We keep hearing the same thing from sign makers and joiners: they want to cut accurate shapes in sheets far bigger than any CNC bed they could house. So let's build them a hand-guided router that corrects its own path. The user steers it roughly along the line and the machine does the fine work. No frame or rails on the sheet, please. We'll make about 20 a year for pilot customers, and I'd like each to cost us no more than €3,500 to make. We have our own small machine shop with mills, lathes, sheet metal, welding and some printing. Our usual suppliers cover castings, mouldings, extrusions, springs, circuit boards and finishing.

It should pull the cutter back from 5 mm off the line in any direction, with a hand drifting at up to 50 mm/s. It has to get through 18 mm plywood in several light passes, with ordinary 6.35 mm shank bits, and a bit change shouldn't mean setting it all up again. Supply is 230 V, 965 W in all. The user needs to see on the machine where they are, and a USB-A stick from the workshop computer has to plug in. Extractor hoses in these shops are 27 mm, ending in a 34 to 35 mm cuff or a bare 27 mm nozzle.

It lives in wood dust and gets carried about. Keep it under 7.5 kg, and inside a case of 400 x 230 x 340 mm. People will lean on one handhold with 200 N, shove it sideways with 150 N, and snatch it up by the carrying grip with 200 N. If the power fails, the cutter must come out of the work by itself, and the spindle mustn't restart on its own. Keep fingers off the bit, but let people see it.

**Design reasoning**

**What a wandering hand asks for**

The hand supplies the long travel. The machine supplies a circle of at least 10 mm, at 50 mm/s, while a cutter pulls sideways. A 900 W router gives about 0.2 N m, which is 63 N at the edge of a 6.35 mm bit (0.2 / 0.003175). Plunging needs 18 mm below the surface plus a clear retracted position. The handling loads are 200 N down on a handle, 150 N sideways and 200 N up on the grip.

**Decisions**

1. **The sheet is the bed.** A gantry longer than the sheet cannot go in a 400 mm case, and measuring wheels slip and add up their errors. A camera reads printed marker tape stuck to the sheet. Its window is 232 mm above the work and looks 29° away from the user, because at half that height it would see half the width. This makes a tower, which also holds the screen, sloped 41° toward the user.

2. **Move the spindle, not the machine.** Crossed ball slides are the obvious stage. With 10 mm guides and 8 mm plates they stack 36 mm high, close to the chips. Instead, one 8 mm aluminium plate slides flat, driven by two eccentrics. One turns in the plate itself; the other pushes it through a 35 mm link. Both lines of push aim at the cutter, so each motor sets one direction.

3. **Throw 6.35 mm, swinging 75° each way.** That gives 6.35 x sin 75° = 6.1 mm to each side, so about a 12 mm circle. A 5 mm throw would give 4.8 mm and miss the target.

4. **No gearbox.** Each eccentric sits on a NEMA 17 stepper turning at up to 1,800°/s. At 5 mm off centre the drive still moves 6.35 x cos 52° x 31.4 = 123 mm/s. At the same motor speed a 5:1 reducer would leave 25 mm/s, and it adds backlash. The price is force. The cutter moves 7.65 mm per radian at the centre, so 0.44 N m holds 58 N and 0.33 N m drives 43 N. Absolute encoders see a slip, and the controller then retracts the cutter.

5. **Support both ends of the motor shaft.** With the stage centred, an eccentric can push with 0.44 / 0.00635 = 69 N, against a typical catalogue limit of 28 N at 20 mm out. The shaft therefore runs on into a 685 bearing in the base. Type 6805 bearings join the eccentrics to plate and link.

6. **Acetal pads carry the plate.** Three arms run between pads above and below, which take the router's tipping. The round pads lie on steel shims, each set by three screws, so wear is taken up from outside. Pads are cheap, run dry and tolerate dust; felt wipers sweep ahead of the plate.

7. **A plunge axis meant to lift itself.** Two 9 mm ball guides carry the router through 43 mm: 21 down and 22 up from the place where the bit just clears the work. A self-locking screw would leave the bit in the wood after a power cut, so the screw is 8 mm in diameter with 8 mm lead and can be driven backwards. A coil spring of 1.7 mm wire gives 1.06 N/mm: 37 N retracted, 60 N with the bit just clear, 82 N at full depth. A load cell under the nut senses the touch on the work.

8. **Buy the spindle.** An industrial spindle with its inverter would eat much of the €3,500. A double-insulated trim-router motor of 900 W and 1.5 kg has its own speed control and collet. Its 69 mm barrel sits in a slit clamp with one M5 bolt. A pin in a blind groove brings it back to the same height and angle after a bit change.

9. **Close the cutter in.** A printed rear half and a clear polycarbonate front ride with the stage, 2 mm above the base. Air is drawn down past the bit into a 7 mm high duct, cut in the base's underside and closed by the sole. The port has two tapers, 35.6 to 33.6 mm for the cuff and 27.6 to 26.4 mm for the nozzle.

10. **Aluminium below, nylon above.** The base plate holds about 350 cm³ of metal. In steel it would add 1.8 kg and take the machine to 8.6 kg. An HDPE sole slides on the work. The plate reaches 20 mm beyond the lower cover on each side, and the sole 16.5 mm: flush with it, they would let the machine tip at about 127 N on one handle (65 N x 96 / 49). On each side a hole in the plate and a notch in the sole's edge let the screwdriver up to the handle cap's innermost screw. The handles lean outward within the case's width. Each stands on a key and is held by two M4 bolts in a steel nut plate. The 150 N push is the worse case there: 150 x 50 / 8 = 940 N on the plate, or 5 MPa on the nylon under it.

11. **Mains to one side.** Gland, 6.3 A fuse, two-pole switch, earth stud and spindle outlet share one panel. The switch feeds an isolated 24 V, 65 W supply and, through a relay, the spindle. The relay closes only with the cutter retracted and a button pressed, and drops when power is lost.

**Making twenty a year**

- *Base, housing, stage, link, column, carriage, clamp, motor plate, camera bracket:* milled from 6061. Related bores share a set-up, and inside corners have cutter radii. Anodised, with the stage and link hard anodised; fits, threads and earth seats are masked.
- *Eccentrics, hinge pin, spring guide:* turned. The eccentric's shaft hole is reamed off centre.
- *Tower, covers, handles, bezel, holder, port, hood, screen frame:* PA12 powder printing, painted. No mould pays at 20 a year, and ribs, bosses and wire ways come free. Threads are inserts or tapping screws; the camera's dowel holes are reamed.
- *Pads and sole:* milled from acetal and HDPE sheet.
- *Shims, nut plates, mains panel, window, felt, foam:* laser cut. The guard is milled, since a laser scorches polycarbonate, then bent hot.
- *Spring:* coiled, ground and shot-peened by a spring maker. Peening is part of the order, since shear reaches about 815 MPa on every full plunge.
- *Boards:* FR4, made and populated outside.
- *Bought:* motors, guides, screw and nut, bearings, router, load cell, screen, camera, processor, supply, relay, fan and connectors.

**Putting it together, and getting back in**

1. Build the plunge unit on its column, holding the carriage down on its spring until the motor plate is screwed on. Bolt the unit to the stage.
2. Lay the stage on the base's pads. Two 4 mm pins through base and eccentrics hold it at zero.
3. Lower the housing on to its dowels, drop in each motor, lock the eccentrics, zero the encoders, pull the pins and set the pads.
4. Fit guard, dust port, lower cover and handles. The button leads run down the stems and under the base.
5. Bolt on the tower with its boards, screen and camera already fitted. Leave slack loops to the moving unit. Connect the bench-wired mains panel, test earth and insulation, then close the upper cover.
6. Fit sole, hatch and router. Calibrate the camera warm, because the nylon tower grows with heat.

For service, the tower comes off with the sole in place, and the screen lifts out with its frame.

**Against the brief**

The model does not yet have the capacitors that are required below before release.

- *Accurate shapes:* not shown; the summed error of camera, tape and stage is to be worked out and checked on test cuts.
- *5 mm correction:* met, about 6 mm.
- *50 mm/s drift:* met on motor speed; response under load to be tested.
- *18 mm plywood:* depth met, at 20 mm; cutting it in light passes is to be tested. At full depth and full plunge speed only 110 + 18 - 82 = 46 N of thrust is left, so the last passes go in slowly.
- *Cutting force:* the stage holds 58 N and drives 43 N, against 63 N from the spindle at its rated torque and about 100 N at its peak of 0.32 N m. Pad friction takes a share too. So this stays open: the pass depth and feed that keep the side load under 43 N less that friction are to be worked out and tested, and if plywood then takes too many passes, the stage needs stronger motors.
- *Bits and bit change:* 6.35 mm collet and key pin, met; only the new bit's depth is touched off again, with the load cell.
- *Supply:* missed at full load: 900 + 65 = 965 W at 230 V leaves nothing for the 24 V supply's own loss. That is to be measured, and the controller must hold the 24 V load that far below 65 W.
- *Screen, USB-A, hose ends:* met; the hose's grip is to be tested.
- *Mass:* 6.8 kg estimated against 7.5 kg, met on that estimate with 0.7 kg to spare; to be weighed with its capacitors.
- *Case:* about 360 x 207 x 300 mm, met with the cord coiled in the free corners.
- *200 N on one handle:* tipping is not settled. With no second hand on it, the machine tips at about 268 N (67 N x 116 / 29) if the push falls 145 mm from the middle, but at 200 N if it falls 155 mm out, and the knob reaches 180 mm. Where a palm bears is to be measured; if further out, plate and sole must be wider. Strength, and the room left for fingers under the knobs, are to be tested.
- *150 N sideways:* the 5 MPa under the nut plate leaves out the bolts' preload, under which nylon creeps; a tightening torque is to be worked out, and foot and stem are to be tested.
- *200 N on the grip:* the tower's rear bolts take about 120 N each; the printed grip is to be tested.
- *Cutter out on power loss:* missed. The spring's 60 N faces 18 N of weight and up to an estimated 41 N of screw drag, so the margin is 1 N. That sum is for 50 mm bits; a longer one may stay in the work. Before release, the main board needs capacitors that let the plunge motor drive the cutter out when the mains fails, adding its 110 N to the spring; they must not hold the relay closed, or the spindle restarts when the mains comes back. Their size is to be worked out for the longest bit and tested with it at full depth, and whether the crowded board has room for them is to be checked.
- *No restart:* the relay drops out with the power, as long as the capacitors cannot feed it. That it does so even in a short power cut, and that the controller then keeps it open until a button is pressed, are to be tested.
- *Fingers and view:* clear guard fitted; reach to be tested.
- *Wood dust:* felt wipers and an air filter are fitted; whether guides, screw and boards stay clean is to be tested.
- *€3,500:* not costed; a priced parts list is needed before release. The bought router, ungeared steppers, plain pads and printed shells serve it.

design.py (build123d, millimetres) builds the pieces and their assembly, and ends with product, the parts list, where each made piece names the folder of its shop programs. Its other words: bodies: what moves as one, the first standing still; joins: how the copies of a body hold; joints: a tree, each at 0 in the pose drawn; stops: copies that meet at the end of a range; loops: pins that close a linkage; couples: gears, screws, belts and cables; springs: their two ends; cables: drawn only; order: each copy with the way it comes from, and how far; show: about six seconds of the product at work; digs: goes into the ground; yearly: how many are made in a year; spec: the ratings, loads, sizes and flows of such a product; drives: what moves each axis; tools: tool points with their payload; unit: two parts of one bought reducer or screw. Part 1 of 4:

FILE: design.py
"""Hand-guided, position-correcting router: a two-eccentric stage and a plunge axis under a camera tower."""

import functools
import math

from build123d import *


# x runs across, y from the rear face toward the user, z up from the work. The shells share this datum.
WIDTH, DEPTH, CORNER, WALL, SEAM = 200, 197, 20, 2.5, 0.5
BASE_W, BASE_LOW, BASE_TOP, BASE_BEVEL, BASE_EDGE = 240, 1, 12, 1.5, 0.5  # BASE_W: wider than the covers, against tipping when a hand leans on one handle
SKIRT_TOP, TOWER_W, TOWER_D = 92, 150, 72
COVER_TOP, COVER_WRAP, COVER_ROUND = 221, 35, 8
COVER_SCREWS = [(x, z) for z in (105, 208) for x in (-50, 50)]
COVER_SEAT, COVER_POST = 3.3, 5.3
HATCH_W, HATCH_H, HATCH_ROUND, HATCH_GAP = 104, 31, 10, 0.5
RIDGE, SLOPE, HEAD_EDGE = 301.3, 41, 1.5
BEZEL_PROUD, BEZEL_Z, BEZEL_FACE, BEZEL_ROOT, BEZEL_DROP = 10, 260, (104, 50, 8), (107, 58, 10), 1.5
RECESS_MOUTH, RECESS_END, RECESS_Y, RECESS_RISE = (86, 30, 3), (73, 23.5, 3), 17, 3.2
RECESS_TOP = BEZEL_Z + RECESS_MOUTH[1] / 2
USB_Y, USB_Z, USB_SLOT = 35.5, 159, (7, 16)
CUTTER_Y, BARREL_D, SLEEVE_D, SLEEVE_LOW, SLEEVE_H = 135, 69, 77, 68, 56

# Handles: ovals stacked along the stem. A row is its height, its ends along and across the knob, its taper and its lean.
GRIP = Plane(origin=(-137, 92, 70), x_dir=(-0.52, 0.66, -0.55), z_dir=(-0.66, 0.1, 0.744))
KNOB_R, KNOB_CREST, KNOB_HEEL, KNOB_TIP, KNOB_TAPER, KNOB_WALL = 28, 9, 35, 58.5, 0.17, 3
STEM_ROWS = [(-100, -23.5, 13.5, -38, 1, 0, -0.1), (-90, -17.5, 14.5, -32, 5, 0, -0.1), (-80, -12.5, 15.5, -26.5, 7.5, 0, -0.12),
             (-70, -9, 16.5, -21, 9, 0, -0.15), (-60, -7, 17.5, -16.5, 9.5, 0, -0.18), (-50, -7.5, 19, -14, 10, 0, -0.2),
             (-41, -9.5, 21.5, -13.5, 11, 0.03, -0.2), (-33, -12.5, 27, -14.5, 12.5, 0.1, -0.18),
             (-27.5, -15, 34, -16.5, 15, 0.17, -0.12), (-23, -17.5, 44, -18.5, 18, 0.2, -0.06)]
CAP_SEAM = [(-91, 24), (-103, 31), (-112, 42), (-118, 55), (-122.5, 72), (-130, 82), (-143, 85), (-154, 81.5), (-163, 70), (-173, 53), (-186, 42)]
KNOB_SCREWS = [(-154, 92, 60), (-166, 117, 52), (-129, 82, 64), (-114, 87, 39)]  # x, y and the height at which cap and handle meet
BUTTON = Plane(origin=(-135.5, 94.5, 95), x_dir=(0.98, 0, -0.12), z_dir=(0.12, 0.17, 0.98))
CAP_GAP, BUTTON_SEAT = 0.3, 4
STEM_WIRE = [(-127, 95, 58), (-115, 95, 38), (-103, 93, 25), (-94.7, 92, 17), (-93.5, 92, 8)]
FOOT_END, FOOT_X, FOOT_Y, FOOT_SEAT = 76, 84, 92, 7.5
FOOT_BOLTS = [(FOOT_X, FOOT_Y - 5.5), (FOOT_X, FOOT_Y + 5.5)]
FOOT_KEY, NUT_PLATE, NUT_PLATE_Z, PRINT_PLAY = (10, 26, 1.5), (11, 20, 4), 15.5, 0.2  # a key under each foot, and a steel plate in it

THROW, SWING, LINK = 6.35, 75, 35
SHAFT_X, SHAFT_Y = 60, 36
LOBE = math.degrees(math.atan2(CUTTER_Y - SHAFT_Y, -SHAFT_X) + math.acos(THROW / math.hypot(SHAFT_X, CUTTER_Y - SHAFT_Y)))  # centred, the throw is square to the line to the cutter
OUTWARD = Vector(-1, 0).rotate(Axis.Z, LOBE)
COLLAR = Vector(SHAFT_X, SHAFT_Y) - OUTWARD * THROW
BIG_END = Vector(-COLLAR.X, COLLAR.Y)
LINK_WAY = (Vector(0, CUTTER_Y) - BIG_END).normalized()
HINGE = BIG_END + LINK_WAY * LINK
COLLAR_BEARING, SMALL_BEARING = (25, 37, 7), (5, 11, 5)  # 6805 and 685
COLLAR_R, EYE_R, ARM_R, WAIST, PLATE, LEDGE = 23, 8, 7, 14, 8, 1
COLLAR_RELIEF, EYE_RELIEF = 34, 9
HUB_D, HUB_H, HUB_EDGE, RIG_AT, RIG_HOLE = 28, 7, 0.5, 7.5, 4.1
PIN_COLLAR, PIN_SPIGOT, PIN_TIGHT = 6.8, 7, 0.03
PAD_T, PAD_SUNK, PAD_GAP, PAD_D, PAD_FIT, SHIM_T = 3, 2, 0.2, 28, 0.05, 1.5
GIB_R, GIB_L, GIB_ROOM, PAD_PROUD = 9, 5, 0.5, 1.5  # each round pad is set by three screws that press on its steel shim
STAGE_Z = BASE_TOP - PAD_SUNK + PAD_T
STAGE_TOP = STAGE_Z + PLATE
LINK_Z = STAGE_TOP + 1
PAD_SEAT, PAD_DEPTH = STAGE_TOP + PAD_PROUD, PAD_T + SHIM_T + GIB_ROOM
STAGE_W, STAGE_REAR, STAGE_FRONT = 58, 44, 93
ARM_TIPS, PADS = [(-55, 92), (55, 92), (-3, 22)], [(-55, 91), (55, 91), (0, 21)]
LOWER_PAD, LOWER_PAD_Y, LOWER_PAD_SCREWS = (148, 39, 10), 91.5, [(-14, 79), (14, 79)]  # the stage always covers both screws
WIPER_W, WIPER_T, WIPER_SQUEEZE, WIPER_END = 3, 4, 0.3, 44
DECK_LOW, DECK_TOP, HORN_TOP, DECK_REAR, DECK_FRONT, DECK_HALF, DECK_BAY = 32, 38, 31, 4.5, 68.8, 81, (75, 36)
LEG_R, REAR_LEG, SIDE_LEG, SIDE_DOWEL, HORN_LEG, HORN_HEEL = 5.5, (24, 10.5), (91, 36), (91, 25), (74, 69), (75, 63.5)
EARTH_STUD, BOND_STUD, LUG_T, WASHER_T, BARE = (91, 30.5), (73, 63), 0.8, 0.5, 0.3  # BARE: the depth of a spot face that is left unanodised
TOWER_DOWEL, TOWER_PIN = (33, 24), 7.5
MOTOR_W, MOTOR_L, MOTOR_HOLES, MOTOR_PILOT, MOTOR_SHAFT, SHAFT_L, SHAFT_FLAT = 42.3, 40, 31, 22, 5, 32, 2  # NEMA 17
ENCODER, STEADY_Z = (26, 7), 6.5  # the encoder's cap on each stage motor; the bearing in the base that steadies the end of its shaft

# Base and sole
THROAT_D, SOLE_T, SOLE_INSET, SOLE_EDGE, HEAD_SEAT, KEY_HOLE, WASHER_SPOT = 60, 3, 3, 0.8, 8, 8.5, 9
SKIRT_SCREWS, HATCH_SCREW, TOWER_LEG = [(89.5, 10.5), (86.5, 64)], (37, 9), (57, 63.5)
SOLE_SCREWS = [(105, 182), (104, 122), (106, 30), (66, 11), (43, 119)]
GROOVE_W, GROOVE_TOP, GROOVE_X, RISER = 4, 6.5, 94, (90, 50, 12, 14)

# Cutter chamber and extraction
DUST_ANGLE, DUST_AT, DUST_WINDOW, DUCT, DUCT_TOP = 20, 75, 30, (29, 19), 10  # DUCT: its half width at the cutter and at the window
DUST_EARS, DUST_EAR_T, DUST_FOOT, DUST_LEAN, DUST_WALL, DUST_L = [(0, -25), (0, 25)], 4.8, 37, 25, 2.2, 56
CUFF, NOZZLE = (35.6, 33.6, 28), (27.6, 26.4, 16)  # mouth, end and length of the tapers for a 27 mm extractor hose: its cuff of 34 to 35, or a nozzle of 27
GUARD_R, GUARD_T, GUARD_LOW, GUARD_H, GUARD_LEG, GUARD_EDGE, GUARD_SCREWS = 39.5, 2, 14, 43, 11, 2, [(-6, 7), (-6, 25)]
CHAMBER_R, HOLDER_TOP, HOLDER_SCREWS, HOLDER_SEAT = 35.7, 45.5, [(-8, 30), (8, 30)], 4
CHEEK_X, CHEEK_T, CHEEK_LOW, CHEEK_REAR, CHEEK_FRONT = 32, 2, 41.5, 83.5, 107.5

# Plunge axis
PLUNGE, RETRACT, LEAD, SCREW_D, SCREW_Y = 21, 22, 8, 8, 67
COLUMN_REAR, COLUMN_W, CROWN_W, CHANNEL_W, CHANNEL_Y, FLARE = 50, 50, 60, 24, 54.5, (121, 135)
RAIL_X, RAIL_Y, RAIL_SUNK, RAIL_LOW, RAIL, RAIL_PITCH = 19, 74, 1, 49, (9, 6.5, 95), 20  # MGN9, tapped from below
BLOCK, BLOCK_HOLES, GUIDE_H = (20, 8, 40), (15, 16), 10
RAIL_SCREWS = [(x, RAIL_LOW + RAIL[2] / 2 + k * RAIL_PITCH) for x in (-RAIL_X, RAIL_X) for k in range(-2, 3)]
BUFFER = (8, 5)
FOOT_TOP = SLEEVE_LOW - PLUNGE - BUFFER[1]
COLUMN_TOP = SLEEVE_LOW + SLEEVE_H + RETRACT + BUFFER[1]
CARRIAGE_Y, CARRIAGE_W = RAIL_Y + GUIDE_H, 62
CLAMP_Y = CARRIAGE_Y + PLATE
RELIEF, RELIEF_Z = (36, 20, 7.5), SLEEVE_H - 2  # in the carriage's top edge, under the home sensor
COLUMN_SCREWS, COLUMN_DOWELS = [(x, y) for x in (-17, 17) for y in (58, 84)], [(-17, 71), (17, 71)]
CROWN_SCREWS, CROWN_DOWELS = [(-25, 55), (25, 55)], [(-25, 69), (25, 69)]
SHELF_T, SHELF_REAR, SHELF_FRONT, TOP_HALL_Y, TOP_BUFFER = 6, 46, 90, 84, (24, 85.5)
HOOD_T, HOOD_ROOM, HOOD_FOOT, HOOD_SCREWS = 2, MOTOR_L + 0.6, 3, [(-25.5, 79), (25.5, 79)]
COLUMN_STUD, END_FLOAT = (-RAIL_X, 106.5), 0.5
HALL, HALL_HOLES, MAGNET, MAGNET_HOLE = (23, 11, 3), [(-7.5, 0), (7.5, 0)], (4, 3), 4.1
TONGUE_W, TONGUE_END, TONGUE_LOW, TONGUE_H = 17, 55.7, 36, 12
NUT_D, NUT_HOLE, NUT_FLANGE, NUT_HOLES = 10.2, 10.3, (22, 3.5), [(-8, 0), (8, 0)]
CELL_H, CELL_FOOT, CELL_FREE, CELL_HOLES = 5, (6.2, 2.5), 0.5, [(0, -8.25), (0, 8.25)]  # CELL_FREE: the gap under the ring, beside its two feet
BLOCK_SCREWS = [(x + i * BLOCK_HOLES[0] / 2, SLEEVE_H / 2 + k * BLOCK_HOLES[1] / 2) for x in (-RAIL_X, RAIL_X) for i in (-1, 1) for k in (-1, 1)]
BLOCK_GRIP, BLOCK_SPOT = 3.3, 6
CLAMP_SCREWS, CLAMP_DOWELS = [(0, 8), (0, 28)], [(-13, 47), (13, 47)]
CLAMP_BOSS, LUG_END, LUG_W, LUG_LOW, SLIT, PINCH_X, PINCH_SEAT = 36, 52, 26, 14, 2, 45, 9
PINCH_Z = (LUG_LOW + SLEEVE_H) / 2
KEY_Z, KEY_L, KEY_GROOVE = 47, 10, (4.1, 2.2)  # a pin in the clamp stands into the router's blind groove, and sets its height and its turn
GUIDE_BORE, GUIDE_STEM, GUIDE_FLANGE, GUIDE_ABOVE, GUIDE_EDGE = 8.6, 13.6, (18.5, 2), 33, 0.4
GUIDE_HEEL = (13.5, 0.7)  # the flange stands on this diameter, and its rim rises clear of the channel's round corners
SPRING_WIRE, SPRING_D, SPRING_COILS, SPRING_FREE, SPRING_SEAT, SEAT_SLOT = 1.7, 18.5, 17, 120, (19, 3), 12
SPRING_LOW = FOOT_TOP + GUIDE_FLANGE[1]
SPRING_FITTED = SLEEVE_LOW + TONGUE_LOW + SPRING_SEAT[1] - SPRING_LOW
NOSE_Z, BARREL_Z, CAP_Z, CAP_H, CAP_W, CUTTER_TIP = 35, 47, 137, 80.5, 83, 1

# Inside of the tower
WEB_Y, NICHE_W, HEAD_FLOOR, ROOF, BOARD_Y, PCB = 30, 86, (219.5, 222.5), 6.5, 26, 1.6
PILLAR_X = (NICHE_W / 2 + WALL, 69.5)
SUPPLY_Z, SUPPLY, SUPPLY_HOLES = 92, (50.8, 76.2), (44.5, 69.9)  # 3 x 2 inch
MAIN_Z, MAIN, MAIN_HOLES = 168, (124, 62), [(x, y) for x in (-39, 0, 39) for y in (-26, 26)]
COMPUTER_Y, COMPUTER_Z, COMPUTER, COMPUTER_HOLES = 39, 227, (65, 30), (58, 23)
PANEL_X, PANEL_Y, PANEL_Z, PANEL, PANEL_T, PANEL_HOLES = 86, 51, 157, (124, 31), 2, (116, 23)
GLAND_Z, FUSE_Z, SWITCH_Z, STUD_Z, OUTLET_Z, PANEL_WAY = 110.5, 132, 152, 167, 192.5, (25, 210.5)  # PANEL_WAY: width and top of the opening behind the panel
SWITCH, OUTLET, CUT_PLAY = (19, 12.7), (32, 24), 0.3  # 19 x 13 rocker, IEC 60320 F
RELAY, RELAY_X, RELAY_Z, RELAY_EARS = (23, 20, 12), 48.5, 170.5, 15.5
FILTER, FILTER_Z, FILTER_COVER, FILTER_HOLES, FILTER_SEAT = (88, 13, 6), 228, (110, 17, 8), [(-50, 0), (50, 0)], 4
FAN, FAN_AT, FAN_HOLES, FAN_BORE = (25, 10), (46, 18), [(-10, 10), (10, -10)], 22
USB_SCREWS = [(-51, USB_Z - 8.5), (-51, USB_Z + 8.5)]
USB_SEAT = 40
LOOP_HOLE, MAINS_HOLE, FLOOR_HOLES, GROMMET, EARTH_HOLE = (-35, 210.5), (57, 120), [(22, 11), (-58, 45)], (8, 12, 14), (59, 53.5)
BEZEL_SCREWS, BEZEL_DOWELS, BEZEL_GRIP = [(x, z) for z in (250, 271) for x in (-47.5, 47.5)], [(-47.5, 260.5), (47.5, 260.5)], 7
HOOK_W, HOOK_H, HOOK_LIP, HOOK_END = 70, 5, 3.5, 14  # the hollow for the finger tips in the grip's ceiling
GLASS, GLASS_T, TAPE_T, LCD, GLASS_DOWN = (126, 80, 4), 1.1, 0.5, (120, 75, 4), 49.5
FRAME, FRAME_T, FRAME_HOLES, FRAME_SEAT = (142, 84, 16), 4, (134.5, 48), 1.6
SCREEN = Plane(Pos(0, 0, RIDGE) * Rot(-SLOPE, 0, 0) * Pos(0, GLASS_DOWN, 0))
BEVEL = (BEZEL_ROOT[1] - BEZEL_FACE[1]) / 2 + BEZEL_DROP
EYE = Plane(origin=(0, -BEZEL_PROUD / 2, BEZEL_Z - BEZEL_FACE[1] / 2 - BEVEL / 2), x_dir=(1, 0, 0), z_dir=(0, BEVEL, BEZEL_PROUD))  # on the bezel's underside, z inward
WINDOW, LIGHT, LIGHT_AT, LIGHT_HOLES, LIGHT_LEAD = (84, 7, 1), (66, 12), 4.3, [(-28, 0), (28, 0)], 13
BRACKET, BRACKET_SHIFT, BRACKET_HOLES, CAMERA_HOLES, LENS_D = (82, 12.5, 4), 0.75, [(-37.5, 0), (37.5, 0)], [(-8, 0), (8, 0)], 8
BRACKET_AT, BRACKET_FIT = LIGHT_AT + PCB, 2.1  # close holes, so that its two screws locate it
# Sockets of the main board (JST XH): ways, and the place of their middle
SOCKETS = {"J1": (2, -9, -26), "J2": (4, 50, -26), "J3": (4, -50, -26), "J4": (4, -23, 26), "J5": (3, 54, 1), "J6": (3, -54, 1), "J7": (3, -10, 26),
           "J8": (3, 55, 10), "J9": (3, -55, 10), "J10": (5, -53, 22), "J11": (4, 25, 26), "J12": (2, 11, 26), "J13": (2, 50, 26), "J14": (2, 20, -26)}
DRIVER, DRIVER_AT, HEAT_SINK = (4.4, 9.7, 1.2), 13, (14, 10)  # HTSSOP-28, so far inward of its motor's socket

PITCH = {2: 0.4, 2.5: 0.45, 3: 0.5, 4: 0.7, 5: 0.8}
CLEAR = {2: 2.4, 2.5: 2.9, 3: 3.4, 4: 4.5, 5: 5.5}
SPOT = {3: 6.5, 4: 8, 5: 9.5}
SINK_D, SINK_LOW = 7.5, 0.4  # ISO 10642 M3, under the sliding face
LEAD_IN, DOWEL, TIGHT, SEAT, SLIP, PILOT_PLAY = 0.3, 4, 0.02, 0.01, 0.02, 0.05  # TIGHT presses a dowel or a collar bearing (N7), SEAT the smaller bearing seats (N7, m5)
UP, DOWN = (Align.CENTER, Align.CENTER, Align.MIN), (Align.CENTER, Align.CENTER, Align.MAX)


def pairs(*points):
    """Each point and its mirror image in the centre plane."""
    return [(side * x, *rest) for x, *rest in points for side in (-1, 1)]


def grid(across, along, x=0, y=0):
    return [(x + i * across / 2, y + k * along / 2) for i in (-1, 1) for k in (-1, 1)]


def placed(place, points):
    return [tuple((place * Pos(*p)).position)[:2] for p in points]


def block(x0, x1, y0, y1, z0, z1, mode=Mode.ADD):
    with Locations(((x0 + x1) / 2, (y0 + y1) / 2, (z0 + z1) / 2)):
        Box(abs(x1 - x0), abs(y1 - y0), abs(z1 - z0), mode=mode)


def layer(sketch, z0, z1, mode=Mode.ADD, plane=Plane.XY):
    extrude(plane.offset(z0) * sketch, amount=z1 - z0, dir=plane.z_dir, mode=mode)


FACES = {"+z": lambda p, z: Pos(p[0], p[1], z), "-z": lambda p, z: Pos(p[0], p[1], z) * Rot(180, 0, 0),
         "+y": lambda p, y: Pos(p[0], y, p[1]) * Rot(-90, 0, 0), "-y": lambda p, y: Pos(p[0], y, p[1]) * Rot(90, 0, 0),
         "+x": lambda p, x: Pos(x, p[0], p[1]) * Rot(0, 90, 0), "-x": lambda p, x: Pos(x, p[0], p[1]) * Rot(0, -90, 0)}


def on(face, level, points, frame=Location()):
    """Places on a face that looks the given way, each with its z pointing out of the face."""
    return [frame * FACES[face](p, level) for p in points]


def boss(places, d, height, mode=Mode.ADD):
    with Locations(*places):
        Cylinder(d / 2, height, align=UP, mode=mode)


def hole(places, d, depth, mouth=0.0):
    """Holes from a face inward; mouth is the width of a 45 degree lead-in."""
    with Locations(*places):
        Cylinder(d / 2, depth, align=DOWN, mode=Mode.SUBTRACT)
        if mouth:
            Cone(d / 2, d / 2 + mouth, mouth, align=DOWN, mode=Mode.SUBTRACT)


def tapped(places, m, depth):
    """Blind threads; the tap drill runs two pitches deeper."""
    hole(places, m, depth)
    hole(places, m - PITCH[m], depth + 2 * PITCH[m])


def countersunk(places, depth):
    hole(places, CLEAR[3], depth, (SINK_D - CLEAR[3]) / 2)


def rounded(width, depth, radius, x=0, y=0):
    with BuildSketch(mode=Mode.PRIVATE) as s:
        with Locations((x, y)):
            RectangleRounded(width, depth, radius)
    return s.sketch


def hexagon(across, turn=0):
    with BuildSketch(mode=Mode.PRIVATE) as s:
        RegularPolygon(across / 2, 6, major_radius=False, rotation=turn)
    return s.sketch


def plan(width, depth, inset=0.0):
    """The rounded outline that base, lower cover and tower share, with its rear face on y = 0."""
    return rounded(width - 2 * inset, depth - 2 * inset, CORNER - inset, 0, depth / 2)


def bar(a, b, ra, rb=None):
    """Two circles and the tangents between them."""
    a, b, rb = Vector(*a), Vector(*b), rb or ra
    way = (b - a).normalized()
    turn = math.degrees(math.acos((ra - rb) / (b - a).length))
    left, right = way.rotate(Axis.Z, turn), way.rotate(Axis.Z, -turn)
    with BuildSketch(mode=Mode.PRIVATE) as s:
        with BuildLine():
            Line(a + right * ra, b + right * rb)
            ThreePointArc(b + right * rb, b + way * rb, b + left * rb)
            Line(b + left * rb, a + left * ra)
            ThreePointArc(a + left * ra, a - way * ra, a + right * ra)
        make_face()
    return s.sketch


def blend(sketch, inside, outside=0.0):
    """An outline with its inside corners, and its outside ones, rounded as a cutter leaves them."""
    wire = sketch.face().outer_wire().offset_2d(inside).offset_2d(-inside - outside)
    return Sketch([Face(wire.offset_2d(outside) if outside else wire)])


def rim(part, z):
    """The outer edges of the largest flat face at a height."""
    return max((f for f in part.faces().filter_by(Plane.XY) if abs(f.center().Z - z) < 0.001), key=lambda f: f.area).outer_wire().edges()


RIG_HOLES = pairs(tuple(COLLAR - OUTWARD * RIG_AT)[:2])
DUST_PLACE = Pos(0, CUTTER_Y, BASE_TOP) * Rot(0, 0, DUST_ANGLE) * Pos(DUST_AT, 0)
DUST_SCREWS, DUST_HOLE = placed(DUST_PLACE, DUST_EARS), placed(DUST_PLACE, [(0, 0)])
HOUSING_SCREWS, BASE_M3 = pairs(SIDE_LEG, HORN_LEG), pairs(*SKIRT_SCREWS, HATCH_SCREW)
SHAFTS = [(SHAFT_X, SHAFT_Y), (-SHAFT_X, SHAFT_Y)]
MOTOR_SCREWS = [p for shaft in SHAFTS for p in grid(MOTOR_HOLES, MOTOR_HOLES, *shaft)]
GIB_SCREWS = [p for pad in PADS for turn in (90, 210, 330) for p in placed(Pos(*pad) * Rot(0, 0, turn), [(GIB_R, 0)])]
SHELF_SCREWS = grid(MOTOR_HOLES, MOTOR_HOLES, 0, SCREW_Y)
TOP_HALL_SCREWS = placed(Pos(0, TOP_HALL_Y), HALL_HOLES)
NUT_SCREWS, CELL_SCREWS = placed(Pos(0, SCREW_Y), NUT_HOLES), placed(Pos(0, SCREW_Y), CELL_HOLES)
TOP_MAGNET = (0, CARRIAGE_Y + PLATE / 2)


# ---- Base

# Pockets, grooves and holes of the base, its sole and the pads
def lower_pad_outline(grow=0.0):
    """Lies under the front arms and their wiper wherever they go, and keeps clear of the throat."""
    with BuildSketch(mode=Mode.PRIVATE) as s:
        add(rounded(LOWER_PAD[0] + 2 * grow, LOWER_PAD[1] + 2 * grow, LOWER_PAD[2] + grow, 0, LOWER_PAD_Y))
        with Locations((0, CUTTER_Y)):
            Circle(THROAT_D / 2 + 2.5 - grow, mode=Mode.SUBTRACT)
        fillet([v for v in s.vertices() if abs(v.X) < THROAT_D / 2], 6 + grow)
    return s.sketch


def duct_outline():
    """Under the base, closed by the sole: from the throat's wall, just above the work, to the dust port."""
    return bar((0, CUTTER_Y), DUST_HOLE[0], *DUCT)


def key_seats():
    return [rounded(FOOT_KEY[0] + PRINT_PLAY, FOOT_KEY[1] + PRINT_PLAY, 3.1, *at) for at in pairs((FOOT_X, FOOT_Y))]


def wire_grooves():
    """Under the base: from each handle to its riser."""
    return [bar((x, RISER[1]), (x, STEM_WIRE[-1][1]), GROOVE_W / 2) for x in (-GROOVE_X, GROOVE_X)]


def wire_windows():
    x, y, across, along = RISER
    return [*(rounded(across, along, 3.2, side * x, y) for side in (-1, 1)), *(rounded(6.5, 8, 3.2, side * (GROOVE_X - 1.25), STEM_WIRE[-1][1] - 0.8) for side in (-1, 1))]


def make_base_plate():
    with BuildPart() as p:
        layer(plan(BASE_W, DEPTH), BASE_LOW, BASE_TOP)
        chamfer(rim(p, BASE_LOW), BASE_BEVEL)
        chamfer(rim(p, BASE_TOP), BASE_EDGE)
        hole(on("+z", BASE_TOP, [(0, CUTTER_Y)]), THROAT_D, BASE_TOP, 1)
        layer(lower_pad_outline(PAD_GAP), BASE_TOP - PAD_SUNK, BASE_TOP, Mode.SUBTRACT)
        layer(plan(BASE_W, DEPTH, SOLE_INSET), BASE_LOW, SOLE_T, Mode.SUBTRACT)
        layer(duct_outline(), SOLE_T, DUCT_TOP, Mode.SUBTRACT)
        hole(on("+z", BASE_TOP, DUST_HOLE), DUST_WINDOW, BASE_TOP - DUCT_TOP)
        hole(on("+z", BASE_TOP, PADS[2:]), PAD_D + PAD_FIT, BASE_TOP - STAGE_Z + PAD_DEPTH, LEAD_IN)
        hole(on("+z", BASE_TOP, GIB_SCREWS[6:]), 4, BASE_TOP)
        hole(on("+z", BASE_TOP, SHAFTS), SMALL_BEARING[1] - SEAT, BASE_TOP - STEADY_Z, LEAD_IN)
        hole(on("+z", BASE_TOP, SHAFTS), EYE_RELIEF, BASE_TOP)
        hole(on("+z", BASE_TOP, RIG_HOLES), RIG_HOLE, BASE_TOP)
        for seat in key_seats():
            layer(seat, BASE_TOP - FOOT_KEY[2], BASE_TOP, Mode.SUBTRACT)
        for groove in wire_grooves():
            layer(groove, SOLE_T, GROOVE_TOP, Mode.SUBTRACT)
        for window in wire_windows():
            layer(window, BASE_LOW, BASE_TOP, Mode.SUBTRACT)
        for m, spot, seat, points in ((4, WASHER_SPOT, HEAD_SEAT, HOUSING_SCREWS), (4, SPOT[4], HEAD_SEAT, pairs(REAR_LEG)), (4, SPOT[4], FOOT_SEAT, pairs(*FOOT_BOLTS)), (3, SPOT[3], HEAD_SEAT, BASE_M3)):
            hole(on("+z", BASE_TOP, points), CLEAR[m], BASE_TOP)
            hole(on("-z", SOLE_T, points), spot, seat - SOLE_T)
        hole(on("+z", BASE_TOP, pairs(TOWER_LEG)), KEY_HOLE, BASE_TOP)  # the key reaches the tower's screws through these
        hole(on("+z", BASE_TOP, pairs(KNOB_SCREWS[3][:2])), SPOT[3], BASE_TOP)  # and the screwdriver each handle cap's innermost screw through these
        hole(on("+z", BASE_TOP, pairs(SIDE_DOWEL)), DOWEL - TIGHT, BASE_TOP, LEAD_IN)
        hole(on("+z", BASE_TOP, LOWER_PAD_SCREWS + DUST_SCREWS), 3, BASE_TOP)
        tapped(on("-z", SOLE_T, pairs(*SOLE_SCREWS)), 3, 6.3)
    return p.part


def sole_outline():
    return plan(BASE_W, DEPTH, SOLE_INSET + 0.5)


def make_sole():
    with BuildPart() as p:
        layer(sole_outline(), 0, SOLE_T)
        chamfer(rim(p, 0), SOLE_EDGE)
        hole(on("-z", 0, [(0, CUTTER_Y)]), THROAT_D, SOLE_T, SOLE_EDGE)
        countersunk(on("-z", 0, pairs(*SOLE_SCREWS)), SOLE_T)
        hole(on("-z", 0, pairs(HATCH_SCREW)), SPOT[3], SOLE_T)
        hole(on("-z", 0, GIB_SCREWS[6:]), 3, SOLE_T)  # the key reaches the rear pad's screws through these
        hole(on("-z", 0, pairs(REAR_LEG, TOWER_LEG)), SPOT[4], SOLE_T)  # the tower comes off without the sole
        for x, y in pairs(KNOB_SCREWS[3][:2]):  # notches for the screwdriver, open to the sole's edge
            layer(bar((x, y), (math.copysign(BASE_W / 2, x), y), SPOT[3] / 2), 0, SOLE_T, Mode.SUBTRACT)
    return p.part


def make_lower_pad():
    with BuildPart() as p:
        layer(lower_pad_outline(), 0, PAD_T)
        countersunk(on("+z", PAD_T, LOWER_PAD_SCREWS), PAD_T)
    return p.part


def make_upper_pad():
    with BuildPart() as p:
        Cylinder(PAD_D / 2, PAD_T, align=UP)
    return p.part


def make_pad_shim():
    """Spreads the push of the three screws over the pad."""
    with BuildPart() as p:
        Cylinder(PAD_D / 2 - 0.15, SHIM_T, align=UP)
    return p.part


# ---- Correction stage

def housing_legs():
    """The spacers on which the housing stands."""
    return [*(Pos(*at) * Sketch([Face(Wire.make_circle(LEG_R))]) for at in pairs(REAR_LEG)),
            *(bar(a, b, LEG_R) for ends in ((SIDE_LEG, SIDE_DOWEL), (HORN_LEG, HORN_HEEL)) for a, b in zip(pairs(ends[0]), pairs(ends[1])))]


def housing_seats():
    """The two horns and the rear bridge that carry the upper pads."""
    seats = []
    for pad, legs in zip(PADS, (pairs(HORN_LEG, HORN_HEEL)[::2], pairs(HORN_LEG, HORN_HEEL)[1::2], pairs(REAR_LEG))):
        with BuildSketch(mode=Mode.PRIVATE) as s:
            add(bar(pad, legs[0], PAD_D / 2 + 2, LEG_R))
            add(bar(pad, legs[1], PAD_D / 2 + 2, LEG_R) if pad == PADS[2] else bar(*legs, LEG_R))
        seats.append(blend(s.sketch, 6.5))
    return seats


def housing_outline():
    with BuildSketch(mode=Mode.PRIVATE) as s:
        add(rounded(2 * DECK_HALF, DECK_FRONT - DECK_REAR, 4, 0, (DECK_FRONT + DECK_REAR) / 2))
        add(rounded(2 * (SIDE_LEG[0] + LEG_R), SIDE_LEG[1] - SIDE_DOWEL[1] + 2 * LEG_R, LEG_R, 0, (SIDE_LEG[1] + SIDE_DOWEL[1]) / 2))
        add(rounded(DECK_BAY[0], 80, 8, 0, DECK_BAY[1] + 40), mode=Mode.SUBTRACT)
        add(housing_seats())
    return blend(s.sketch, 5.2)


def make_stage_housing():
    with BuildPart() as p:
        layer(housing_outline(), DECK_LOW, DECK_TOP)
        for seat in housing_seats():
            layer(seat, PAD_SEAT, DECK_LOW)
        for leg in housing_legs():
            layer(leg, BASE_TOP, DECK_LOW)
        block(-WIDTH / 2, WIDTH / 2, DECK_FRONT, DEPTH, HORN_TOP, DECK_TOP, Mode.SUBTRACT)
        deck = DECK_TOP - DECK_LOW
        hole(on("+z", DECK_TOP, SHAFTS), MOTOR_PILOT + PILOT_PLAY, deck, LEAD_IN)
        hole(on("+z", DECK_TOP, MOTOR_SCREWS), 3, deck)
        hole(on("+z", DECK_TOP, pairs(TOWER_DOWEL)), DOWEL - TIGHT, deck, LEAD_IN)
        hole(on("-z", DECK_LOW, pairs(TOWER_LEG)), CLEAR[4], deck)
        hole(on("-z", DECK_LOW, pairs(TOWER_LEG)), SPOT[4], 2.5)
        hole(on("-z", BASE_TOP, pairs(REAR_LEG)), CLEAR[4], DECK_TOP)
        tapped(on("-z", BASE_TOP, HOUSING_SCREWS), 4, 9)
        hole(on("-z", BASE_TOP, pairs(SIDE_DOWEL)), DOWEL + SLIP, 8, LEAD_IN)
        hole(on("-z", PAD_SEAT, PADS), PAD_D + PAD_FIT, PAD_DEPTH - PAD_PROUD, LEAD_IN)
        hole(on("-z", PAD_SEAT, GIB_SCREWS), 4, DECK_TOP)
        tapped(on("+z", DECK_TOP, [EARTH_STUD, BOND_STUD]), 4, 9)
        hole(on("+z", DECK_TOP, [EARTH_STUD, BOND_STUD]), WASHER_SPOT, BARE)
    return p.part


def stage_outline():
    with BuildSketch(mode=Mode.PRIVATE) as s:
        add(rounded(STAGE_W, STAGE_FRONT - STAGE_REAR, 4, 0, (STAGE_FRONT + STAGE_REAR) / 2))
        with Locations(COLLAR):
            Circle(COLLAR_R)
        add(bar(COLLAR, (STAGE_W / 2 - 11, 62), 12))
        add(bar(HINGE, (-STAGE_W / 2 + 9, HINGE.Y), EYE_R))
        for tip, root in zip(ARM_TIPS, ((-20, 82), (20, 82), (0, 55))):
            add(bar(tip, root, ARM_R, ARM_R + 2))
    return blend(s.sketch, 5.2)


def make_stage():
    with BuildPart() as p:
        layer(stage_outline(), 0, PLATE)
        collar = on("+z", PLATE, [tuple(COLLAR)])
        hole(collar, COLLAR_BEARING[1] - TIGHT, PLATE - LEDGE, LEAD_IN)
        hole(collar, COLLAR_RELIEF, PLATE)
        hole(on("+z", PLATE, [tuple(HINGE)]), SMALL_BEARING[0], PLATE, LEAD_IN)
        hole(on("+z", PLATE, COLUMN_DOWELS), DOWEL - TIGHT, PLATE, LEAD_IN)
        hole(on("+z", PLATE, [(0, SCREW_Y)]), EYE_RELIEF, PLATE)
        hole(on("-z", 0, COLUMN_SCREWS), CLEAR[4], PLATE)
        hole(on("-z", 0, COLUMN_SCREWS), SPOT[4], 4.5)
    return p.part


def link_outline():
    with BuildSketch(mode=Mode.PRIVATE) as s:
        Circle(COLLAR_R)
        add(bar((0, 0), (LINK, 0), WAIST, EYE_R))
    return blend(s.sketch, 12)


def make_link():
    with BuildPart() as p:
        layer(link_outline(), 0, PLATE)
        for x, seat, relief in ((0, COLLAR_BEARING[1] - TIGHT, COLLAR_RELIEF), (LINK, SMALL_BEARING[1] - SEAT, EYE_RELIEF)):
            hole(on("+z", PLATE, [(x, 0)]), seat, PLATE - LEDGE, LEAD_IN)
            hole(on("+z", PLATE, [(x, 0)]), relief, PLATE)
    return p.part


def make_eccentric():
    """A disc for the collar bearing and a hub for the set screw; the motor's shaft passes one throw off centre, and a rigging pin opposite."""
    seat = COLLAR_BEARING[2]
    with BuildPart() as p:
        Cylinder((COLLAR_BEARING[0] + SEAT) / 2, seat, align=UP)
        boss(on("+z", seat, [(0, 0)]), HUB_D, HUB_H)
        chamfer(rim(p, 0) + rim(p, seat + HUB_H), HUB_EDGE)
        hole(on("+z", seat + HUB_H, [(-THROW, 0)]), MOTOR_SHAFT + SLIP, seat + HUB_H, LEAD_IN)
        hole(on("-z", 0, [(-THROW, 0)]), MOTOR_SHAFT + SLIP, seat, LEAD_IN)
        hole(on("-z", 0, [(RIG_AT, 0)]), RIG_HOLE, seat + HUB_H)
        hole(on("-x", -HUB_D / 2, [(0, seat + HUB_H / 2)]), 4, HUB_D / 2 - THROW)
    return p.part


PIN_RISE, PIN_SEAT, PIN_THREAD = LINK_Z + LEDGE - STAGE_TOP, SMALL_BEARING[2] - 0.2, 7


def make_hinge_pin():
    with BuildPart() as p:
        Cylinder((SMALL_BEARING[0] + PIN_TIGHT) / 2, PIN_SPIGOT, align=DOWN)
        Cylinder(PIN_COLLAR / 2, PIN_RISE, align=UP)
        boss(on("+z", PIN_RISE, [(0, 0)]), SMALL_BEARING[0], PIN_SEAT)
        chamfer(rim(p, -PIN_SPIGOT) + rim(p, PIN_RISE + PIN_SEAT), LEAD_IN)
        tapped(on("+z", PIN_RISE + PIN_SEAT, [(0, 0)]), 3, PIN_THREAD)
    return p.part


def make_wiper():
    """A band of felt along the stage's front and round both arms. One sweeps the lower pad, one the upper pads."""
    with BuildPart() as p:
        with BuildSketch():
            add(Face(stage_outline().face().outer_wire().offset_2d(WIPER_W)))
            add(stage_outline(), mode=Mode.SUBTRACT)
            half = [(WIPER_END, 88), (WIPER_END, 75), (WIDTH / 2, 75), (WIDTH / 2, CUTTER_Y)]
            Polygon(*half, *[(-x, y) for x, y in half[::-1]], align=None, mode=Mode.INTERSECT)
        extrude(amount=WIPER_T)
    return p.part


# ---- Plunge axis

def column_outline():
    """Seen from the front: slim between the stage motors, wide under the plunge motor."""
    half = [(COLUMN_W / 2, STAGE_TOP), (COLUMN_W / 2, FLARE[0]), (CROWN_W / 2, FLARE[1]), (CROWN_W / 2, COLUMN_TOP)]
    with BuildSketch(mode=Mode.PRIVATE) as s:
        Polygon(*half, *[(-x, z) for x, z in half[::-1]], align=None)
        fillet([v for v in s.vertices() if STAGE_TOP < v.Y < COLUMN_TOP], 12)
    return s.sketch


def column_channel():
    return rounded(CHANNEL_W, COLUMN_TOP, 5.2, 0, FOOT_TOP + COLUMN_TOP / 2)


def rail_beds():
    return [rounded(RAIL[0] + 0.05, COLUMN_TOP, 3.1, x, RAIL_LOW - 3.5 + COLUMN_TOP / 2) for x in (-RAIL_X, RAIL_X)]


def make_column():
    with BuildPart() as p:
        layer(column_outline(), -CLAMP_Y, -COLUMN_REAR, plane=Plane.XZ)
        block(-CROWN_W, CROWN_W, RAIL_Y + RAIL_SUNK, CLAMP_Y, FOOT_TOP, COLUMN_TOP, Mode.SUBTRACT)
        layer(column_channel(), -CLAMP_Y, -CHANNEL_Y, Mode.SUBTRACT, Plane.XZ)
        for bed in rail_beds():
            layer(bed, -RAIL_Y - RAIL_SUNK, -RAIL_Y, Mode.SUBTRACT, Plane.XZ)
        hole(on("-y", COLUMN_REAR, RAIL_SCREWS), CLEAR[4], RAIL_Y - COLUMN_REAR)
        hole(on("-y", COLUMN_REAR, RAIL_SCREWS), SPOT[4], 4)
        tapped(on("-y", COLUMN_REAR, [COLUMN_STUD]), 4, 9)
        hole(on("-y", COLUMN_REAR, [COLUMN_STUD]), WASHER_SPOT, BARE)
        tapped(on("+y", CLAMP_Y, HOLDER_SCREWS), 3, 8)
        hole(on("-z", STAGE_TOP, [(0, SCREW_Y)]), SMALL_BEARING[1], FOOT_TOP - STAGE_TOP, LEAD_IN)
        hole(on("-z", STAGE_TOP, COLUMN_DOWELS), DOWEL + SLIP, 8, LEAD_IN)
        tapped(on("-z", STAGE_TOP, COLUMN_SCREWS), 4, 10)
        tapped(on("+z", COLUMN_TOP, CROWN_SCREWS), 4, 8)
        hole(on("+z", COLUMN_TOP, CROWN_DOWELS), DOWEL + SLIP, 8, LEAD_IN)
    return p.part


def shelf_outline():
    return rounded(CROWN_W, SHELF_FRONT - SHELF_REAR, 3, 0, (SHELF_FRONT + SHELF_REAR) / 2)


def make_motor_plate():
    with BuildPart() as p:
        layer(shelf_outline(), 0, SHELF_T)
        hole(on("+z", SHELF_T, [(0, SCREW_Y)]), MOTOR_PILOT + PILOT_PLAY, SHELF_T, LEAD_IN)
        hole(on("-z", 0, SHELF_SCREWS), CLEAR[3], SHELF_T)
        hole(on("-z", 0, SHELF_SCREWS), SPOT[3], 2)
        hole(on("+z", SHELF_T, CROWN_SCREWS), CLEAR[4], SHELF_T)
        hole(on("-z", 0, CROWN_DOWELS), DOWEL - TIGHT, SHELF_T, LEAD_IN)
        hole(on("-z", 0, TOP_HALL_SCREWS), 2.5, SHELF_T)
        hole(on("-z", 0, HOOD_SCREWS), 3, SHELF_T)
    return p.part


def carriage_outline():
    """The relief keeps it off the home sensor's screws while the upper buffer gives."""
    with BuildSketch(mode=Mode.PRIVATE) as s:
        add(rounded(CARRIAGE_W, SLEEVE_H, 2, 0, SLEEVE_H / 2))
        add(rounded(*RELIEF, 0, RELIEF_Z + RELIEF[1] / 2), mode=Mode.SUBTRACT)
    return s.sketch


def tongue_outline():
    return rounded(TONGUE_W, TONGUE_H, 1, 0, TONGUE_LOW + TONGUE_H / 2)


def spring_seat_outline():
    """The seat is wider than the tongue. A cross slot takes off its feather edges, and leaves a lip before and behind the spring."""
    with BuildSketch(mode=Mode.PRIVATE) as s:
        with Locations((0, SCREW_Y)):
            Circle(SPRING_SEAT[0] / 2)
            SlotCenterToCenter(TONGUE_W, SEAT_SLOT)
    return s.sketch


def make_carriage():
    """A plate on the two guide blocks; its tongue carries load cell and nut, and rests on the spring."""
    with BuildPart() as p:
        layer(carriage_outline(), -CLAMP_Y, -CARRIAGE_Y, plane=Plane.XZ)
        layer(tongue_outline(), -CARRIAGE_Y, -TONGUE_END, plane=Plane.XZ)
        hole(on("+y", CLAMP_Y, BLOCK_SCREWS), CLEAR[3], PLATE)
        hole(on("+y", CLAMP_Y, BLOCK_SCREWS), BLOCK_SPOT, PLATE - BLOCK_GRIP)
        hole(on("+y", CLAMP_Y, CLAMP_SCREWS), CLEAR[5], PLATE)
        hole(on("+y", CLAMP_Y, CLAMP_DOWELS), DOWEL - TIGHT, PLATE, LEAD_IN)
        hole(on("+z", TONGUE_LOW + TONGUE_H, [(0, SCREW_Y)]), NUT_HOLE, TONGUE_H)
        tapped(on("+z", TONGUE_LOW + TONGUE_H, CELL_SCREWS), 3, 6.5)
        layer(spring_seat_outline(), TONGUE_LOW, TONGUE_LOW + SPRING_SEAT[1], Mode.SUBTRACT)
        hole(on("+z", RELIEF_Z, [TOP_MAGNET]), MAGNET_HOLE, MAGNET[1])
    return p.part


CLAMP_BACK = CLAMP_Y - CUTTER_Y


def clamp_outline(lugs=True):
    with BuildSketch(mode=Mode.PRIVATE) as s:
        Circle(SLEEVE_D / 2)
        add(rounded(CLAMP_BOSS, -CLAMP_BACK, 1, 0, CLAMP_BACK / 2))
        if lugs:
            add(rounded(LUG_END, LUG_W, 3, LUG_END / 2, 0))  # pinch lugs, which end above the guard
    return blend(s.sketch, 7.5)


def make_spindle_clamp():
    with BuildPart() as p:
        layer(clamp_outline(lugs=False), 0, LUG_LOW)
        layer(clamp_outline(), LUG_LOW, SLEEVE_H)
        hole(on("+z", SLEEVE_H, [(0, 0)]), BARREL_D + PILOT_PLAY, SLEEVE_H, 0.8)
        pinch = [(PINCH_X, PINCH_Z)]
        hole(on("+y", SLEEVE_D / 2, pinch), SPOT[5], SLEEVE_D / 2 - PINCH_SEAT)
        hole(on("+y", PINCH_SEAT, pinch), CLEAR[5], PINCH_SEAT)
        hole(on("+y", 0, pinch), 5, SLEEVE_D / 2)
        block(0, LUG_END, -SLIT / 2, SLIT / 2, 0, SLEEVE_H, Mode.SUBTRACT)
        hole(on("-y", CLAMP_BACK, CLAMP_SCREWS), 5, 12)
        hole(on("-y", CLAMP_BACK, CLAMP_DOWELS), DOWEL + SLIP, 7, LEAD_IN)
        hole(on("-y", CLAMP_BACK, [(0, KEY_Z)]), DOWEL - TIGHT, KEY_L, LEAD_IN)
    return p.part


GUIDE_D, GUIDE_BELOW = SMALL_BEARING[1] - 0.1, FOOT_TOP - STAGE_TOP - SMALL_BEARING[2] - 2 * END_FLOAT


def make_spring_guide():
    """Keeps the spring off the screw. Under it the screw's foot bearing floats, since the motor takes the thrust."""
    (flange, thick), (heel, rise) = GUIDE_FLANGE, GUIDE_HEEL
    with BuildPart() as p:
        Cylinder(GUIDE_D / 2, GUIDE_BELOW, align=DOWN)
        Cone(heel / 2, flange / 2, rise, align=UP)
        boss(on("+z", rise, [(0, 0)]), flange, thick - rise)
        boss(on("+z", thick, [(0, 0)]), GUIDE_STEM, GUIDE_ABOVE - thick)
        chamfer(rim(p, -GUIDE_BELOW) + rim(p, GUIDE_ABOVE), GUIDE_EDGE)
        hole(on("+z", GUIDE_ABOVE, [(0, 0)]), GUIDE_BORE, GUIDE_BELOW + GUIDE_ABOVE)
    return p.part


def make_balance_spring():
    with BuildPart() as p:
        Cylinder(SPRING_D / 2, SPRING_FITTED, align=UP)
        Cylinder(SPRING_D / 2 - SPRING_WIRE, SPRING_FITTED, align=UP, mode=Mode.SUBTRACT)
    return p.part


def make_motor_hood():
    """Open toward the tower, with cooling slots at the sides; the key reaches its two feet through the roof.
    Two cheeks hang down beside the carriage, and keep fingers and chips from its travel."""
    low = CHEEK_LOW - COLUMN_TOP - SHELF_T
    with BuildSketch(mode=Mode.PRIVATE) as cheek:
        Polygon((CHEEK_REAR, low), (CHEEK_FRONT, low), (CHEEK_FRONT, -31), (96, -15), (96, 3), (SHELF_FRONT - 1, 15), (CHEEK_REAR, 15), align=None)
        fillet([v for v in cheek.vertices() if v.Y < 10], 2)
    with BuildPart() as p:
        layer(shelf_outline(), 0, HOOD_ROOM + HOOD_T)
        fillet(rim(p, HOOD_ROOM + HOOD_T), 1)
        for side in (-1, 1):
            layer(cheek.sketch, side * CHEEK_X, side * (CHEEK_X + CHEEK_T), plane=Plane.YZ)
            block(side * (CROWN_W / 2 - 2), side * CHEEK_X, CHEEK_REAR, SHELF_FRONT - 1, 0, 15)
        block(-CROWN_W / 2 + 1.2, CROWN_W / 2 - 1.2, 0, SHELF_FRONT - 1.3, 0, HOOD_ROOM, Mode.SUBTRACT)
        for x, y in HOOD_SCREWS:
            layer(rounded(7.6, 7, 0.5, x, y), 0, HOOD_FOOT)
        for z in (10, 15, 20):
            layer(rounded(26, 2.5, 1.2, SCREW_Y, z), -CROWN_W, CROWN_W, Mode.SUBTRACT, Plane.YZ)
        block(-CROWN_W, 0, 0, SCREW_Y + 10, 28, 39, Mode.SUBTRACT)
        hole(on("+z", HOOD_ROOM + HOOD_T, HOOD_SCREWS), 6.2, HOOD_T)
        hole(on("+z", HOOD_FOOT, HOOD_SCREWS), CLEAR[3], HOOD_FOOT)
    return p.part

# ---- Cutter chamber
# Holder and guard ride on the stage and close the chamber all round. Air comes in over and under them, sweeps the cutter, and leaves by the base's duct.

def make_guard_holder():
    """The rear half of the chamber. It is screwed to the column's foot, and takes the guard and the ends of the hood's cheeks."""
    axis, top, joint = [(0, CUTTER_Y)], GUARD_LOW + GUARD_H, CUTTER_Y - GUARD_LEG
    with BuildPart() as p:
        boss(on("-z", top, axis), 2 * (GUARD_R + GUARD_T), top - HOLDER_TOP + 3)
        hole(on("+z", top, axis), 2 * GUARD_R, top - HOLDER_TOP)
        block(-CHEEK_X, CHEEK_X, 0, DEPTH, HOLDER_TOP, top, Mode.SUBTRACT)
        block(-WIDTH, WIDTH, joint - PRINT_PLAY, DEPTH, 0, top, Mode.SUBTRACT)
        boss(on("+z", GUARD_LOW, axis), 2 * (CHAMBER_R + GUARD_T), HOLDER_TOP - GUARD_LOW)
        block(-GUARD_R, GUARD_R, joint - 1, CUTTER_Y, GUARD_LOW, HOLDER_TOP)
        block(-CHEEK_X - CHEEK_T - 2, CHEEK_X + CHEEK_T + 2, CHEEK_REAR + 3, joint - 6, CHEEK_LOW - 3, HOLDER_TOP)
        block(-16, 16, CLAMP_Y, joint, STAGE_TOP + 1, HOLDER_TOP)
        block(-(COLUMN_W + PRINT_PLAY) / 2, (COLUMN_W + PRINT_PLAY) / 2, 0, CLAMP_Y, 0, top, Mode.SUBTRACT)
        hole(on("+z", HOLDER_TOP, axis), 2 * CHAMBER_R, HOLDER_TOP, 0.5)
        block(-WIDTH, WIDTH, CUTTER_Y - 1.5, DEPTH, 0, top, Mode.SUBTRACT)
        for side in (-1, 1):
            block(side * (CHEEK_X - PRINT_PLAY), side * (CHEEK_X + CHEEK_T + PRINT_PLAY), 0, CHEEK_FRONT + 0.5, CHEEK_LOW - 0.5, HOLDER_TOP, Mode.SUBTRACT)
        hole(on("-y", CLAMP_Y, HOLDER_SCREWS), CLEAR[3], HOLDER_SEAT)
        boss(on("+y", CLAMP_Y + HOLDER_SEAT, HOLDER_SCREWS), SPOT[3], 10, Mode.SUBTRACT)
        hole(guard_screws(GUARD_R, GUARD_PLACE), 4, 6)
    return p.part


GUARD_PLACE = Pos(0, CUTTER_Y, GUARD_LOW)


def guard_screws(x, frame=Location()):
    return on("-x", -x, GUARD_SCREWS, frame) + on("+x", x, GUARD_SCREWS, frame)


def make_finger_guard():
    """A clear half round with two short legs. It reaches up to the router's nose when that is retracted, and the clamp plunges inside it."""
    outer = GUARD_R + GUARD_T
    with BuildPart() as p:
        with BuildSketch():
            for radius, mode in ((outer, Mode.ADD), (GUARD_R, Mode.SUBTRACT)):
                add(bar((0, -2 * GUARD_LEG), (0, 0), radius), mode=mode)
        extrude(amount=GUARD_H)
        layer(rounded(4 * outer, GUARD_H, GUARD_EDGE, 2 * outer - GUARD_LEG, GUARD_H / 2), -2 * outer, 2 * outer, Mode.INTERSECT, Plane.YZ)
        hole(guard_screws(outer), CLEAR[3], GUARD_T)
    return p.part


def make_dust_port():
    """Stands on the duct's window and leans outward. A hose wedges in the one taper or the other."""
    step = DUST_L - CUFF[2]
    neck = step - (CUFF[1] - NOZZLE[0]) / 2
    bore = [(NOZZLE[1] / 2, -DUST_FOOT / 2), (NOZZLE[1] / 2, neck - NOZZLE[2]), (NOZZLE[0] / 2, neck), (CUFF[1] / 2, step), (CUFF[0] / 2, DUST_L)]
    section = Plane(origin=(0, 0, 0), x_dir=Vector(1, 0, 0).rotate(Axis.Y, DUST_LEAN), z_dir=(0, -1, 0))
    with BuildPart() as p:
        Cylinder(DUST_FOOT / 2, DUST_EAR_T, align=UP)
        layer(bar(*DUST_EARS, 6), 0, DUST_EAR_T)
        for outline, mode in (([(r + DUST_WALL, h) for r, h in bore], Mode.ADD), ([*bore[:-1], (CUFF[0] / 2, DUST_L - 0.8), (CUFF[0] / 2 + 0.8, DUST_L)], Mode.SUBTRACT)):
            with BuildSketch(section):
                Polygon((0, bore[0][1]), *outline, (0, DUST_L), align=None)
            revolve(axis=Axis((0, 0, 0), section.y_dir), mode=mode)
        split(bisect_by=Plane.XY)
        hole(on("+z", DUST_EAR_T, DUST_EARS), CLEAR[3], DUST_EAR_T)
    return p.part


# ---- Covers and tower

def hatch_outline(grow):
    return rounded(HATCH_W + 2 * grow, 2 * (HATCH_H + grow), HATCH_ROUND + grow, 0, BASE_TOP)


def make_lower_cover():
    with BuildPart() as p:
        layer(plan(WIDTH, TOWER_D), BASE_TOP, SKIRT_TOP)
        fillet(rim(p, SKIRT_TOP), 0.6)
        layer(plan(WIDTH, TOWER_D, WALL), BASE_TOP, SKIRT_TOP - WALL, Mode.SUBTRACT)
        layer(plan(TOWER_W, TOWER_D, WALL + SEAM), SKIRT_TOP - WALL, SKIRT_TOP, Mode.SUBTRACT)
        block(-HATCH_W / 2 - 3, HATCH_W / 2 + 3, WALL, WALL + 1.5, BASE_TOP, BASE_TOP + HATCH_H + 3)  # ledge behind the hatch
        layer(hatch_outline(HATCH_GAP / 2), -WALL, 1, Mode.SUBTRACT, Plane.XZ)
        layer(hatch_outline(-2), -2 * WALL, 1, Mode.SUBTRACT, Plane.XZ)
        boss(on("+z", BASE_TOP, pairs(*SKIRT_SCREWS)), 10, 14)
        hole(on("-z", BASE_TOP, pairs(*SKIRT_SCREWS)), 4, 9)
        # Openings in the front for the plunge unit and the stage's arms
        block(-NICHE_W / 2, NICHE_W / 2, TOWER_D - 2 * WALL, TOWER_D, BASE_TOP, SKIRT_TOP, Mode.SUBTRACT)
        layer(rounded(2 * DECK_HALF, 2 * (HORN_TOP + 1 - BASE_TOP), 1.5, 0, BASE_TOP), -TOWER_D, -TOWER_D + 2 * WALL, Mode.SUBTRACT, Plane.XZ)
    return p.part


def make_hatch():
    with BuildPart() as p:
        layer(hatch_outline(-HATCH_GAP / 2), -WALL, 0, plane=Plane.XZ)
        chamfer(p.faces().sort_by(Axis.Y)[0].edges(), 0.3)
        split(bisect_by=Plane.XY.offset(BASE_TOP))
        boss(on("+z", BASE_TOP, pairs(HATCH_SCREW)), 8, 10.5)
        for x, y in pairs(HATCH_SCREW):
            block(x - 3, x + 3, WALL, y, BASE_TOP, BASE_TOP + 10.5)
        hole(on("-z", BASE_TOP, pairs(HATCH_SCREW)), 4, 9)
    return p.part


def cover_side(grow):
    """The upper cover seen from the side."""
    return rounded(2 * (COVER_WRAP + grow), 2 * (COVER_TOP + grow), COVER_ROUND + grow)


def usb_slot():
    return rounded(*USB_SLOT, 1.2, USB_Y, USB_Z)


def make_upper_cover():
    with BuildPart() as p:
        layer(plan(TOWER_W, TOWER_D), SKIRT_TOP + SEAM, COVER_TOP)
        layer(plan(TOWER_W, TOWER_D, WALL), SKIRT_TOP, COVER_TOP, Mode.SUBTRACT)
        layer(cover_side(-SEAM / 2), -WIDTH, WIDTH, Mode.INTERSECT, Plane.YZ)
        boss(on("+y", WALL, COVER_SCREWS), 10, COVER_POST - WALL)
        hole(on("-y", 0, COVER_SCREWS), 6, COVER_SEAT)
        hole(on("-y", 0, COVER_SCREWS), CLEAR[3], COVER_POST)
        layer(usb_slot(), -WIDTH, 0, Mode.SUBTRACT, Plane.YZ)
    return p.part


SUPPLY_SCREWS = grid(*SUPPLY_HOLES, 0, SUPPLY_Z)
MAIN_SCREWS = placed(Pos(0, MAIN_Z), MAIN_HOLES)
COMPUTER_SCREWS = grid(*COMPUTER_HOLES, 0, COMPUTER_Y)
DRIVERS = [(x, y - math.copysign(DRIVER_AT, y)) for _, x, y in map(SOCKETS.get, ("J2", "J3", "J4"))]
FAN_SCREWS = placed(Pos(*FAN_AT), FAN_HOLES)
PANEL_SCREWS, RELAY_SCREWS = grid(*PANEL_HOLES[::-1], PANEL_Y, PANEL_Z), [(PANEL_Y, RELAY_Z - RELAY_EARS), (PANEL_Y, RELAY_Z + RELAY_EARS)]
FILTER_SCREWS = placed(Pos(0, FILTER_Z), FILTER_HOLES)
GLAND_M, FUSE_M, NUT_T = (16, 1.5, 19), (12, 1, 15), 3  # thread, pitch and lock nut
